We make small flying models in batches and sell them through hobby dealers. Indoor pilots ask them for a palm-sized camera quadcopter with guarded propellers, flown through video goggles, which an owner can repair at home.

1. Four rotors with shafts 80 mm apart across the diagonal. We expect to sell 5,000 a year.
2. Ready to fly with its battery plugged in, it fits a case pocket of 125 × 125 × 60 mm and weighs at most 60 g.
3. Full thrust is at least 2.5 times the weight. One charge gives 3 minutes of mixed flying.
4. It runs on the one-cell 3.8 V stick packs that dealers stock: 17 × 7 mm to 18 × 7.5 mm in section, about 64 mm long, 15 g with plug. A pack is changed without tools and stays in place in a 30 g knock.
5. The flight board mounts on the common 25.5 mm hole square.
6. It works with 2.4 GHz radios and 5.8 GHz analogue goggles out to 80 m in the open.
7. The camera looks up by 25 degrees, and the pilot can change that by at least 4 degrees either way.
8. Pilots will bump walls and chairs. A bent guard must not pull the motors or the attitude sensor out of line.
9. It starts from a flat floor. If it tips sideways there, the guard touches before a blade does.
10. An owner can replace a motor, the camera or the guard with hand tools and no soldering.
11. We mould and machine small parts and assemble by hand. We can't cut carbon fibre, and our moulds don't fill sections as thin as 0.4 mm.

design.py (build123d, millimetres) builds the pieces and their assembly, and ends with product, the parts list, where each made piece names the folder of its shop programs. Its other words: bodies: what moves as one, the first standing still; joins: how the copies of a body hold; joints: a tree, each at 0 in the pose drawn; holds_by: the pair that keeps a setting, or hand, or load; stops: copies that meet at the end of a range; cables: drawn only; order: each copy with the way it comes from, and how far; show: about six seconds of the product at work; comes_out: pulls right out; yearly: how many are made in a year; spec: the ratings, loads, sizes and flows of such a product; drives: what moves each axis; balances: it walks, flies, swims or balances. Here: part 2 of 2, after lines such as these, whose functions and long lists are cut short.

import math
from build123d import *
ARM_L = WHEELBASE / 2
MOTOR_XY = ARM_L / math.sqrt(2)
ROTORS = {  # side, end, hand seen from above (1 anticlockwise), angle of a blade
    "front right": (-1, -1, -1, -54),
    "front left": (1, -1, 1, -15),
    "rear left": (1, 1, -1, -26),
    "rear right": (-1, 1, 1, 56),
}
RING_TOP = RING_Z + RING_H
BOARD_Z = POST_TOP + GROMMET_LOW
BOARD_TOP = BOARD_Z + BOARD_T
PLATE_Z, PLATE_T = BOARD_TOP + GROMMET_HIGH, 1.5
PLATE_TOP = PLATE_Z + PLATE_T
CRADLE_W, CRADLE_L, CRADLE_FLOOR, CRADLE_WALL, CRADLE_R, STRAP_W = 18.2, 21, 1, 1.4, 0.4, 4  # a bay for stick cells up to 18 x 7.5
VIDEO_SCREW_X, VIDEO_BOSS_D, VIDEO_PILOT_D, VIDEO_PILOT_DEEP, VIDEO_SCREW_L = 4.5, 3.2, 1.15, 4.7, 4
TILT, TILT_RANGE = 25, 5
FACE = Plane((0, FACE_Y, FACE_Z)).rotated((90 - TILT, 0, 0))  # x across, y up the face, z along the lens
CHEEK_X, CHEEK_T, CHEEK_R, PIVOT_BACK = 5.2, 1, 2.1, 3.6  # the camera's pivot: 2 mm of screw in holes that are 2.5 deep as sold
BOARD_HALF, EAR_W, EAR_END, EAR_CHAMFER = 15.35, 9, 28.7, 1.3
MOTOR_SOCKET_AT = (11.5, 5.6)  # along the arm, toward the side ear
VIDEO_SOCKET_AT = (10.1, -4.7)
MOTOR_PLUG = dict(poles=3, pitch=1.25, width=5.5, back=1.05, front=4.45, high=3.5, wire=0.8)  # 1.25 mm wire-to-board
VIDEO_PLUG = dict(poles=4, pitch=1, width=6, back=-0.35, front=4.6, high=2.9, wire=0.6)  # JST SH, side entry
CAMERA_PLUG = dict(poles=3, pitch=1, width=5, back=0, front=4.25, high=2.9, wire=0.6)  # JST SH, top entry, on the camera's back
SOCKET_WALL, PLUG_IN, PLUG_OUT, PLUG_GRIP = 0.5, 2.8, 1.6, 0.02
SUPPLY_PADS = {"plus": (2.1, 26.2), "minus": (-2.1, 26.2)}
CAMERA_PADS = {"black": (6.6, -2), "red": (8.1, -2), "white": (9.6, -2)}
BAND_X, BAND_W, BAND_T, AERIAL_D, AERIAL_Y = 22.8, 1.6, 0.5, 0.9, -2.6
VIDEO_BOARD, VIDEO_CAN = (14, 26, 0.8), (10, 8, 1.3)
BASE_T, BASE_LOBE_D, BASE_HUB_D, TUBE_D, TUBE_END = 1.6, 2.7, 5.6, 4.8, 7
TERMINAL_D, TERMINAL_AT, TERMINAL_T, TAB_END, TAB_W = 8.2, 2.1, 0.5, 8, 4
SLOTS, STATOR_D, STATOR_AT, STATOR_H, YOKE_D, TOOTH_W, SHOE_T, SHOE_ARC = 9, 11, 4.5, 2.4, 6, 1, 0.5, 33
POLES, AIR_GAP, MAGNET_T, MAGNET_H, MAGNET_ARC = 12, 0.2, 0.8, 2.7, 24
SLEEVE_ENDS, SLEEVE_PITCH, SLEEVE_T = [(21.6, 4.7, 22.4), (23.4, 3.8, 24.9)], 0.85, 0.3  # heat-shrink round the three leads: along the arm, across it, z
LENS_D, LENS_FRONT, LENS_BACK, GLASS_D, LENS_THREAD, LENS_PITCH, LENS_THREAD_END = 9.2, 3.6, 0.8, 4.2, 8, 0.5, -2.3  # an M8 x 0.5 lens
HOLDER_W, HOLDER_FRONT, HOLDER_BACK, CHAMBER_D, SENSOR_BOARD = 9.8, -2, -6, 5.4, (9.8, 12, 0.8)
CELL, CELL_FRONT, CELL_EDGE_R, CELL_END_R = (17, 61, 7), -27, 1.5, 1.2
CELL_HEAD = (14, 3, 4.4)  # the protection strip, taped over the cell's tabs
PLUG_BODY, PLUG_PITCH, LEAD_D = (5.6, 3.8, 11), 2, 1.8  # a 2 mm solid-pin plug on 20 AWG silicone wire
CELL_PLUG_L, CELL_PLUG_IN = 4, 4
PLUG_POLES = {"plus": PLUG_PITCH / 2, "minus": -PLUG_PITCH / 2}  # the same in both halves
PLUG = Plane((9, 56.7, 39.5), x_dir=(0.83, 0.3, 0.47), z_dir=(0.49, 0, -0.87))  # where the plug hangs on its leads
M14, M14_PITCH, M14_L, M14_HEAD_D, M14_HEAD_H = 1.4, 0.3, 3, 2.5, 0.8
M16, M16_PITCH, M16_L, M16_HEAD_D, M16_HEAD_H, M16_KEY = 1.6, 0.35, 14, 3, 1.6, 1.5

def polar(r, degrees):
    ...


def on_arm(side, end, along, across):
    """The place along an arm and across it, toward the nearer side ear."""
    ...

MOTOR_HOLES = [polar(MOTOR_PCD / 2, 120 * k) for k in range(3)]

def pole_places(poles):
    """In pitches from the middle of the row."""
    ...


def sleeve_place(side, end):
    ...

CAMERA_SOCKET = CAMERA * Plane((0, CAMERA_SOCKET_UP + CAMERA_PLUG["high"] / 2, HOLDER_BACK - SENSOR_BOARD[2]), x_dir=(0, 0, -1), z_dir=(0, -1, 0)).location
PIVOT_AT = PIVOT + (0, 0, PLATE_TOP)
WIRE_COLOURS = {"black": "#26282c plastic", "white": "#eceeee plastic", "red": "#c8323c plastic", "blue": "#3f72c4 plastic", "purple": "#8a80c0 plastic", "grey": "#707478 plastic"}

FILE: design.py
MOTOR_WRAP = [(31.4, -2.6, -1.6), (29.5, -2.5, 0.3), (27.4, -0.2, 0.9), (25.7, 2.4, 0.3)]  # along the arm, across it, above its top
CAMERA_LOOPS = {
    "black": [(0.1, 2.7, 29.7), (3, 2.1, 28.6), (5, -1.6, 29.2), (6.5, -2.9, 27.4)],
    "red": [(0.9, 1.8, 30.5), (3.7, 1.9, 29.5), (6.2, -2.6, 29.6), (8.1, -3.3, 26.9)],
    "white": [(2.1, 2.5, 30.7), (4.6, 2.5, 29.8), (7.2, -4.1, 30.4), (11, -3.8, 28.5)],
}


def point(place, *xyz):
    return tuple((place * Pos(*xyz)).position)


def wire(d, finish, points, start=None, end=None, source="frame"):
    """A wire through points; it leaves the body source along start and arrives on the frame along end."""
    at = [Vector(p) for p in points]
    steps = [(b - a).normalized() for a, b in zip(at, at[1:])]
    ways = [Vector(start or steps[0]), *[a + b for a, b in zip(steps, steps[1:])], Vector(end or steps[-1])]
    return {"d": d, "finish": finish, "through": [["frame" if k else source, [round(v, 2) for v in p], [round(v, 3) for v in w.normalized()]] for k, (p, w) in enumerate(zip(at, ways))]}


def motor_wire(side, end, k):
    """One of a motor's three leads: from the terminal tab, over the arm, down through the sleeve into the plug."""
    across, z = MOTOR_SOCKET_AT[1] + k * MOTOR_PLUG["pitch"], BOARD_Z - MOTOR_PLUG["high"] / 2
    mouth, tab = MOTOR_SOCKET_AT[0] + MOTOR_PLUG["front"] + PLUG_OUT, PLATE_Z - TERMINAL_AT + MOTOR_PLUG["wire"] / 2
    wrap = [(along + 1.2 * k, off, PLATE_TOP + up) for along, off, up in MOTOR_WRAP]
    arm = [(*on_arm(side, end, along, off), high) for along, off, high in [(ARM_L - TAB_END + 1.6 + 0.5 * k, -0.9 * k, tab), *wrap]]
    sleeve = [point(sleeve_place(side, end), k * SLEEVE_PITCH, 0, up) for up in (math.dist(*SLEEVE_ENDS) + 0.3, math.dist(*SLEEVE_ENDS) / 2, -0.3)]
    way = [*arm, *sleeve, *[(*on_arm(side, end, along, across), z) for along in (mouth, mouth - 0.9)]]
    return wire(MOTOR_PLUG["wire"], WIRE_COLOURS["black"], way, end=(-side, -end, 0))


def video_wire(k, finish):
    """From the video plug round the board's edge to the transmitter."""
    across, z = VIDEO_SOCKET_AT[1] + k * VIDEO_PLUG["pitch"], BOARD_TOP + VIDEO_PLUG["high"] / 2
    mouth, low = VIDEO_SOCKET_AT[0] + VIDEO_PLUG["front"] + PLUG_OUT, RING_TOP + VIDEO_BOARD[2] + VIDEO_PLUG["wire"] / 2
    bow = [polar((z - low) / 2, angle) for angle in (90, 45, 0, -45, -90)]
    way = [(mouth - 0.9, z), *[(mouth + 0.3 + out, (z + low) / 2 + up) for out, up in bow], (mouth - 2, low), (10.5, low)]
    return wire(VIDEO_PLUG["wire"], finish, [(*on_arm(-1, -1, along, across), high) for along, high in way], start=(-1, -1, 0), end=(1, 1, 0))


def camera_wire(k, colour):
    """From the plug on the camera's back, in a loop over the plate, down to its pad."""
    mouth = CAMERA_PLUG["front"] + PLUG_OUT
    plugged = [point(CAMERA_SOCKET, out, k * CAMERA_PLUG["pitch"], CAMERA_PLUG["high"] / 2) for out in (mouth - 0.9, mouth)]
    return wire(CAMERA_PLUG["wire"], WIRE_COLOURS[colour], [*plugged, *CAMERA_LOOPS[colour], (*CAMERA_PADS[colour], BOARD_TOP)], start=tuple(FACE.z_dir * -1), end=(0, 0, -1), source="camera")


def lead_wire(pole, finish, way):
    """From a supply pad to that pole of the battery plug."""
    inside, mouth = (point(PLUG.location, PLUG_POLES[pole], 0, z) for z in (1.9, -0.5))
    return wire(LEAD_D, finish, [(*SUPPLY_PADS[pole], BOARD_TOP + LEAD_D / 2), *way, mouth, inside], start=(0, 1, 0), end=tuple(PLUG.z_dir))


def cell_wire(pole, finish, x, way):
    """From the cell's head at x to that pole of the battery plug."""
    inside, mouth = (point(PLUG.location, PLUG_POLES[pole], 0, PLUG_BODY[2] + CELL_PLUG_L + z) for z in (-1.9, 0.5))
    head = (x, CELL_FRONT + CELL[1] + CELL_HEAD[1], CRADLE_FLOOR + CELL[2] / 2)
    return wire(LEAD_D, finish, [head, *way, mouth, inside], start=(0.3, 1, 0), end=tuple(PLUG.z_dir * -1), source="cell")


MOTOR = "brushless outrunner motor 1102, 22000 KV, 3.8 V 5 A, shaft 1.5"
FPV_CAMERA = "analogue FPV camera, 1/4 inch, 2.1 mm M8 lens, 5 V 0.5 W"
PROPELLER = "three-blade whoop propeller, 41 mm, for a 1.5 mm shaft"
SMALL_SCREW = "pan head screw M1.4 x 3, cross recess"


def male(d, pitch, length):
    return [{"male": True, "d": d, "pitch": pitch, "from": [0, 0, 0], "to": [0, 0, -length]}]


def lens_thread(male):
    return [{"male": male, "d": LENS_THREAD, "pitch": LENS_PITCH, "from": [0, 0, LENS_BACK], "to": [0, 0, LENS_THREAD_END]}]


def of_motor(n, counts):
    """The copies that belong to the n-th motor, from how many of each piece a motor has."""
    return [f"Motor {piece}-{n * count + k + 1}" for piece, count in counts.items() for k in range(count)]


def copies(piece, count):
    return [f"{piece}-{k + 1}" for k in range(count)]


FIXED = {"base": 1, "terminal board": 1, "stator": 1, "winding": 1, "bearing outer ring": 2}
TURNING = {"shaft": 1, "cap": 1, "flux ring": 1, "magnet": POLES, "bearing inner ring": 2, "washer": 1, "clip": 1}
PROPELLER_ON = ["Propeller CW-1", "Propeller CCW-1", "Propeller CW-2", "Propeller CCW-2"]
CAMERA_PARTS = ["Camera holder-1", "Camera lens-1", "Camera glass-1", "Camera board-1", "Camera socket-1"]

product = {
    "name": "ACK80 pusher whoop quadcopter",
    "yearly": 5000,
    "pieces": {
        "Plate": {"folder": "plate", "material": "aluminium 7075-T6", "finish": "black anodised"},
        "Guard": {"folder": "guard", "material": "PP", "finish": "#96918a plastic"},  # guard and propellers are smoke-tinted and let light through
        "Canopy": {"folder": "canopy", "material": "PP", "finish": "#1c1d20 plastic"},
        "Flight board": {"folder": "flight_board", "material": "FR4", "finish": "black plastic"},
        "Cell pad": {"folder": "cell_pad", "material": "foam", "finish": "black foam"},
        "Propeller CCW": {"bought": PROPELLER + ", anticlockwise", "material": "PC", "finish": "#7d7064 plastic", "grams": 0.39},
        "Propeller CW": {"bought": PROPELLER + ", clockwise", "material": "PC", "finish": "#7d7064 plastic", "grams": 0.39},
        "Motor base": {"bought": MOTOR, "material": "aluminium 7075", "finish": "black anodised", "grams": 0.25,
                       "threads": [{"male": False, "d": M14, "pitch": M14_PITCH, "from": [x, y, 0], "to": [x, y, -BASE_T]} for x, y in MOTOR_HOLES]},
        "Motor terminal board": {"bought": MOTOR, "material": "FR4", "finish": "#8f8c80 plastic", "grams": 0.06},
        "Motor stator": {"bought": MOTOR, "material": "silicon steel, epoxy coated", "finish": "#5f7a55 paint", "grams": 0.62},
        "Motor winding": {"bought": MOTOR, "material": "copper", "finish": "copper", "grams": 0.65},
        "Motor bearing outer ring": {"bought": MOTOR, "material": "bearing steel", "finish": "steel", "grams": 0.04},
        "Motor bearing inner ring": {"bought": MOTOR, "material": "bearing steel", "finish": "steel", "grams": 0.02},
        "Motor shaft": {"bought": MOTOR, "material": "hardened stainless steel", "finish": "steel", "grams": 0.2},
        "Motor washer": {"bought": MOTOR, "material": "brass", "finish": "brass", "grams": 0.005},
        "Motor clip": {"bought": MOTOR, "material": "spring steel", "finish": "blackened steel", "grams": 0.01},
        "Motor cap": {"bought": MOTOR, "material": "aluminium 7075", "finish": "black anodised", "grams": 0.25},
        "Motor flux ring": {"bought": MOTOR, "material": "steel", "finish": "#1e2022 paint", "grams": 0.78},
        "Motor magnet": {"bought": MOTOR, "material": "neodymium", "finish": "nickel", "grams": 0.04},
        "Motor screw": {"bought": SMALL_SCREW + ", with a locking patch", "material": "steel", "finish": "blackened steel", "grams": 0.05, "threads": male(M14, M14_PITCH, M14_L)},
        "Camera screw": {"bought": SMALL_SCREW, "material": "steel", "finish": "blackened steel", "grams": 0.05, "threads": male(M14, M14_PITCH, M14_L)},
        "Transmitter screw": {"bought": "thread-forming pan head screw M1.4 x 4, cross recess", "material": "steel", "finish": "blackened steel", "grams": 0.05, "threads": male(M14, -M14_PITCH, VIDEO_SCREW_L)},
        # The stack screws squeeze the grommets, on which board and plate float; the threads that they form in the posts lock them
        "Stack screw": {"bought": "thread-forming socket head screw M1.6 x 14", "material": "steel", "finish": "blackened steel", "grams": 0.25, "threads": male(M16, -M16_PITCH, M16_L)},
        "Grommet": {"bought": "stepped silicone damping grommet for 3 mm holes, 1 mm panel, 6.8 between its shoulders", "material": "silicone", "finish": "#b4cbe0 rubber", "grams": 0.13},
        "Tape": {"bought": "self-adhesive polyimide tape, 7 wide", "material": "polyimide", "finish": "#e8bc50 plastic", "grams": 0.01},
        "Lead sleeve": {"bought": "heat-shrink tubing, 2.4 mm", "material": "polyolefin", "finish": "black plastic", "grams": 0.01},
        "Motor socket": {"bought": "wire-to-board socket, 1.25 mm, 3 poles, side entry", "material": "PA6", "finish": "#e6dcc8 plastic", "grams": 0.09},
        "Motor plug": {"bought": "wire-to-board plug, 1.25 mm, 3 poles, crimped", "material": "PA6", "finish": "#efe6d2 plastic", "grams": 0.05},
        "Video socket": {"bought": "JST SH socket, 4 poles, side entry", "material": "PA6", "finish": "#e6dcc8 plastic", "grams": 0.06},
        "Video plug": {"bought": "JST SH plug, 4 poles, crimped", "material": "PA6", "finish": "white plastic", "grams": 0.03},
        "Camera plug": {"bought": "JST SH plug, 3 poles, crimped", "material": "PA6", "finish": "white plastic", "grams": 0.03},
        "Video transmitter": {"bought": "5.8 GHz video transmitter module with serial control and thermal cut-back, 25 to 200 mW, 5 V 1 W", "material": "FR4", "finish": "black plastic", "grams": 1.1},
        "Receiver": {"bought": "2.4 GHz receiver module with chip aerial and solder pads, 5 V 0.2 W", "material": "FR4", "finish": "#55585c plastic", "grams": 0.4},
        "Fuse": {"bought": "surface-mount fuse, size 1206, 20 A", "material": "FR4", "finish": "white plastic", "grams": 0.01},
        "Aerial band": {"bought": "silicone band, 6 x 1.6 x 0.5", "material": "silicone", "finish": "clear", "grams": 0.02},
        "Camera holder": {"bought": FPV_CAMERA, "material": "PC", "finish": "black plastic", "grams": 0.4,
                          "threads": lens_thread(male=False) + [{"male": False, "d": M14, "pitch": M14_PITCH, "from": [side * CHEEK_X, 0, -PIVOT_BACK], "to": [side * CHAMBER_D / 2, 0, -PIVOT_BACK]} for side in (1, -1)]},
        "Camera lens": {"bought": FPV_CAMERA, "material": "aluminium and glass", "finish": "#33363c plastic", "grams": 0.75, "threads": lens_thread(male=True)},
        "Camera glass": {"bought": FPV_CAMERA, "material": "glass", "finish": "#7f86a0 plastic", "grams": 0.05},
        "Camera board": {"bought": FPV_CAMERA, "material": "FR4", "finish": "black plastic", "grams": 0.4},
        "Camera socket": {"bought": FPV_CAMERA, "material": "PA6", "finish": "#e6dcc8 plastic", "grams": 0.06},
        "Cell": {"bought": "lithium polymer stick cell, 3.8 V, 550 mAh, 40 C, 80 C in bursts, with protection circuit (25 A after 1 s, 45 A at once) and leads", "material": "foil pouch, lithium polymer", "finish": "#dfe2e4 plastic", "grams": 14},
        "Lead plug": {"bought": "battery plug, 2 solid pins at 2 mm, 15 A, craft side", "material": "PA6", "finish": "white plastic", "grams": 0.4},
        "Cell plug": {"bought": "battery plug, 2 sleeves at 2 mm, 15 A, cell side", "material": "PA6", "finish": "white plastic", "grams": 0.3},
    },
    "bodies": {
        "frame": ["Guard-1"],
        "cell": ["Cell-1"],
        "camera": CAMERA_PARTS + ["Camera plug-1"] + copies("Camera screw", 2),
        **{f"{name} rotor": of_motor(n, TURNING) + [PROPELLER_ON[n]] for n, name in enumerate(ROTORS)},
    },
    "joins": [
        *[[propeller, f"Motor shaft-{n + 1}", "press"] for n, propeller in enumerate(PROPELLER_ON)],
        *[[grommet, "Flight board-1", "snap"] for grommet in copies("Grommet", 4)],  # squeezed through the holes
        *[[part, "Flight board-1", "solder"] for part in copies("Motor socket", 4) + ["Video socket-1", "Receiver-1", "Fuse-1"]],
        *[[f"Motor plug-{n}", f"Motor socket-{n}", "press"] for n in (1, 2, 3, 4)],
        ["Video plug-1", "Video socket-1", "press"],
        ["Camera plug-1", "Camera socket-1", "press"],
        ["Cell plug-1", "Lead plug-1", "press"],
        ["Aerial band-1", "Flight board-1", "press"],  # stretched round the ear by some 7 % of its length
        *[[part, seat, "glue"] for part, seat in (("Camera glass-1", "Camera lens-1"), ("Camera board-1", "Camera holder-1"))],
        ["Camera socket-1", "Camera board-1", "solder"],
        ["Tape-1", "Motor terminal board-3", "glue"],  # self-adhesive
        ["Cell pad-1", "Guard-1", "press"],
    ],
    "joints": [
        *[{"name": name, "type": "hinge", "on": "frame", "moves": f"{name} rotor", "at": [side * MOTOR_XY, end * MOTOR_XY, PLATE_Z - STATOR_AT], "axis": [0, 0, hand]} for name, (side, end, hand, _) in ROTORS.items()],
        {"name": "camera tilt", "type": "hinge", "on": "frame", "moves": "camera", "at": list(PIVOT_AT), "axis": [-1, 0, 0], "range": [-TILT_RANGE, TILT_RANGE], "holds_by": ["Camera screw-1", "Canopy-1"]},
        {"name": "cell", "type": "slide", "on": "frame", "moves": "cell", "at": [0, 0, CRADLE_FLOOR + CELL[2] / 2], "axis": [0, 1, 0], "range": [0, 50], "comes_out": True, "holds_by": ["Cell pad-1", "Cell-1"]},
    ],
    "stops": [
        *[{"joint": "camera tilt", "at": at, "between": ["Camera holder-1", "Canopy-1"]} for at in (-TILT_RANGE, TILT_RANGE)],
        {"joint": "cell", "at": 0, "between": ["Cell-1", "Guard-1"]},
    ],
    # 22000 rpm a volt is 0.43 mN m an ampere: 2.7 A rated and 5 A at the peak, with 0.4 A of losses.
    # A propeller asks 1.04 mN m at 27000 rpm. On 3.8 V, with 0.43 ohm a motor in winding, bridge and supply, it settles at 37000 rpm, 2 mN m and 0.37 N: four lift three times the weight.
    "drives": [{"joint": name, "by": [f"Motor stator-{n + 1}", f"Motor flux ring-{n + 1}"], "rated": 0.001, "peak": 0.002, "speed": 37000 * 6, "brake": False} for n, name in enumerate(ROTORS)],
    "balances": True,
    # VBAT: the cell, 3.8 V (4.35 full), 11 A rated, 20 A at the peak and 34 A as the rotors run up, by its red and black leads, the plug and the blue and white leads (20 AWG) to the rear ear, its 20 A fuse and its two shunts.
    #   Plus is red and blue, minus black and white. The flight processor scales the throttle to 3.8 V, and by the shunts holds the lasting current to the plug's 15 A.
    #   The cell's protection strip is its own fuse; the one on the rear ear guards the board when a bare pack has no strip. The battery plug and the 1.25 mm motor plugs take the peak for seconds only, above their lasting ratings, as on all such craft.
    #   It feeds four speed controllers (12 A transistors), each of which drives one motor (5 A at the peak) by three black leads and reads its position from the idle phase.
    #   A jammed motor draws 10 A until its controller misses that signal and shuts it off.
    # +5V: step-up converter on VBAT, 0.5 A, for the camera (plug: red, black, video on white), the video transmitter (plug: supply, ground, video, control) and the receiver (solder pads).
    #   The control lead sets channel and power, and holds the transmitter at 25 mW (0.4 W of heat) until the motors are armed and draw air past it.
    #   The USB socket feeds this rail through a diode for setting up; it can't charge the cell, which is charged off the craft.
    #   The speed controllers have no supply then: a 1k resistor in each throttle line keeps the flight processor from feeding them.
    # +3V3: regulator on +5V, 0.1 A, for the flight processor, the gyroscope, the overlay chip, the current amplifier and the lamps.
    # There are no brakes, encoders, fans or stop button: the radio arms the motors, loss of signal stops them, and pulling the plug cuts every rail.
    "cables": [
        *[motor_wire(side, end, k) for side, end, *_ in ROTORS.values() for k in (-1, 0, 1)],
        lead_wire("plus", WIRE_COLOURS["blue"], [(3.3, 31.6, 26.3), (2.5, 34.2, 31.4), (4.4, 33.3, 41.1), (5.5, 37.2, 46.3), (6.6, 48.9, 45.5), (7.8, 55.1, 43.3)]),
        lead_wire("minus", WIRE_COLOURS["white"], [(-1.5, 33.5, 24), (0.3, 36.7, 26.6), (4.4, 38.2, 38), (5.1, 50, 44.1), (6, 54.4, 42.6)]),
        cell_wire("plus", WIRE_COLOURS["red"], 3.8, [(9.3, 49.1, 4.6), (15.8, 56, 10.5), (19.6, 57.5, 19.9)]),
        cell_wire("minus", WIRE_COLOURS["black"], 5.8, [(11.6, 48.8, 4), (15, 58.6, 8.9), (17.7, 57.4, 20.1)]),
        *[camera_wire(k, colour) for k, colour in ((0, "red"), (1, "white"), (-1, "black"))],
        *[video_wire(k, WIRE_COLOURS[colour]) for k, colour in zip(pole_places(VIDEO_PLUG["poles"]), ("white", "black", "purple", "white"))],
        wire(AERIAL_D, WIRE_COLOURS["grey"], [(6.6, 2.2, RING_TOP + 1.25), (13, 0, 19), (17.6, -3.3, 19.8), (BAND_X - 0.8, AERIAL_Y, BOARD_Z - 0.6), (BAND_X + 0.8, AERIAL_Y, BOARD_Z - 0.5), (EAR_END - 1, AERIAL_Y, BOARD_Z - 0.5)], end=(1, 0, 0)),
    ],
    "order": [
        {"put": ["Guard-1"]},
        {"put": ["Cell pad-1"], "from": [0, 0, -1], "travel": 15},
        {"put": ["Video transmitter-1"], "from": [0, 0, 1], "travel": 15},
        {"put": copies("Transmitter screw", 2), "from": [0, 0, 1], "travel": 15},
        {"group": "board", "steps": [
            {"put": ["Flight board-1"]},
            {"put": copies("Motor socket", 4), "from": [0, 0, -1], "travel": 10},
            {"put": ["Video socket-1", "Receiver-1", "Fuse-1"], "from": [0, 0, 1], "travel": 10},
            {"put": copies("Grommet", 4), "from": [0, 0, 1], "travel": 10},
            {"put": ["Aerial band-1"], "from": [1, 0, 0], "travel": 12},
        ]},
        {"put": ["@board"], "from": [0, 0, 1], "travel": 20},  # with the battery's and the camera's leads soldered on
        {"group": "plate", "steps": [
            {"put": ["Plate-1"]},
            *[{"put": of_motor(n, FIXED) + of_motor(n, TURNING), "from": [0, 0, -1], "travel": 20} for n in range(4)],
            {"put": copies("Motor screw", 12), "from": [0, 0, 1], "travel": 10},
            {"put": ["Tape-1"], "from": [-1, -1, 0], "travel": 8},
        ]},
        {"put": ["@plate"], "from": [0, 0, 1], "travel": 30},
        {"group": "canopy", "steps": [
            {"put": ["Canopy-1"]},
            {"put": CAMERA_PARTS, "path": [list(FACE.z_dir * -6.5), [0, 0, -25]]},
            {"put": ["Camera screw-1"], "from": [1, 0, 0], "travel": 20},
            {"put": ["Camera screw-2"], "from": [-1, 0, 0], "travel": 20},
        ]},
        {"put": ["@canopy"], "from": [0, 0, 1], "travel": 30},
        {"put": copies("Stack screw", 4), "from": [0, 0, 1], "travel": 30},
        # The plugs go in once the stack is screwed down; the sleeves come on the motors' leads
        {"put": ["Video plug-1"], "from": [-1, -1, 0], "travel": 6},
        *[{"put": [f"Motor plug-{n + 1}", f"Lead sleeve-{n + 1}"], "from": [side, end, 0], "travel": 4} for n, (side, end, *_) in enumerate(ROTORS.values())],
        {"put": ["Camera plug-1"], "path": [list(FACE.z_dir * -3.5), [30, 0, 15]]},
        {"put": PROPELLER_ON, "from": [0, 0, -1], "travel": 20},
        {"put": ["Cell-1"], "from": [0, 1, 0], "travel": 90},
        # Lead plug and cell plug come with the board and the cell, hanging on their leads, and are only pushed together here
        {"put": ["Lead plug-1"], "from": [0, 0, 1], "travel": 20},
        {"put": ["Cell plug-1"], "from": list(PLUG.z_dir), "travel": 8},
    ],
    "show": [
        {"move": {"camera tilt": -TILT_RANGE}, "seconds": 0.5},
        {"move": {"camera tilt": TILT_RANGE}, "seconds": 0.8},
        {"light": True, "seconds": 0.4},
        {"move": {name: 360 for name in ROTORS}, "seconds": 1.3},
        {"move": {name: 2880 for name in ROTORS}, "seconds": 3, "steady": True},
    ],
    "spec": {"grams": 46, "volts": 3.8, "size": [108, None, None]},
}
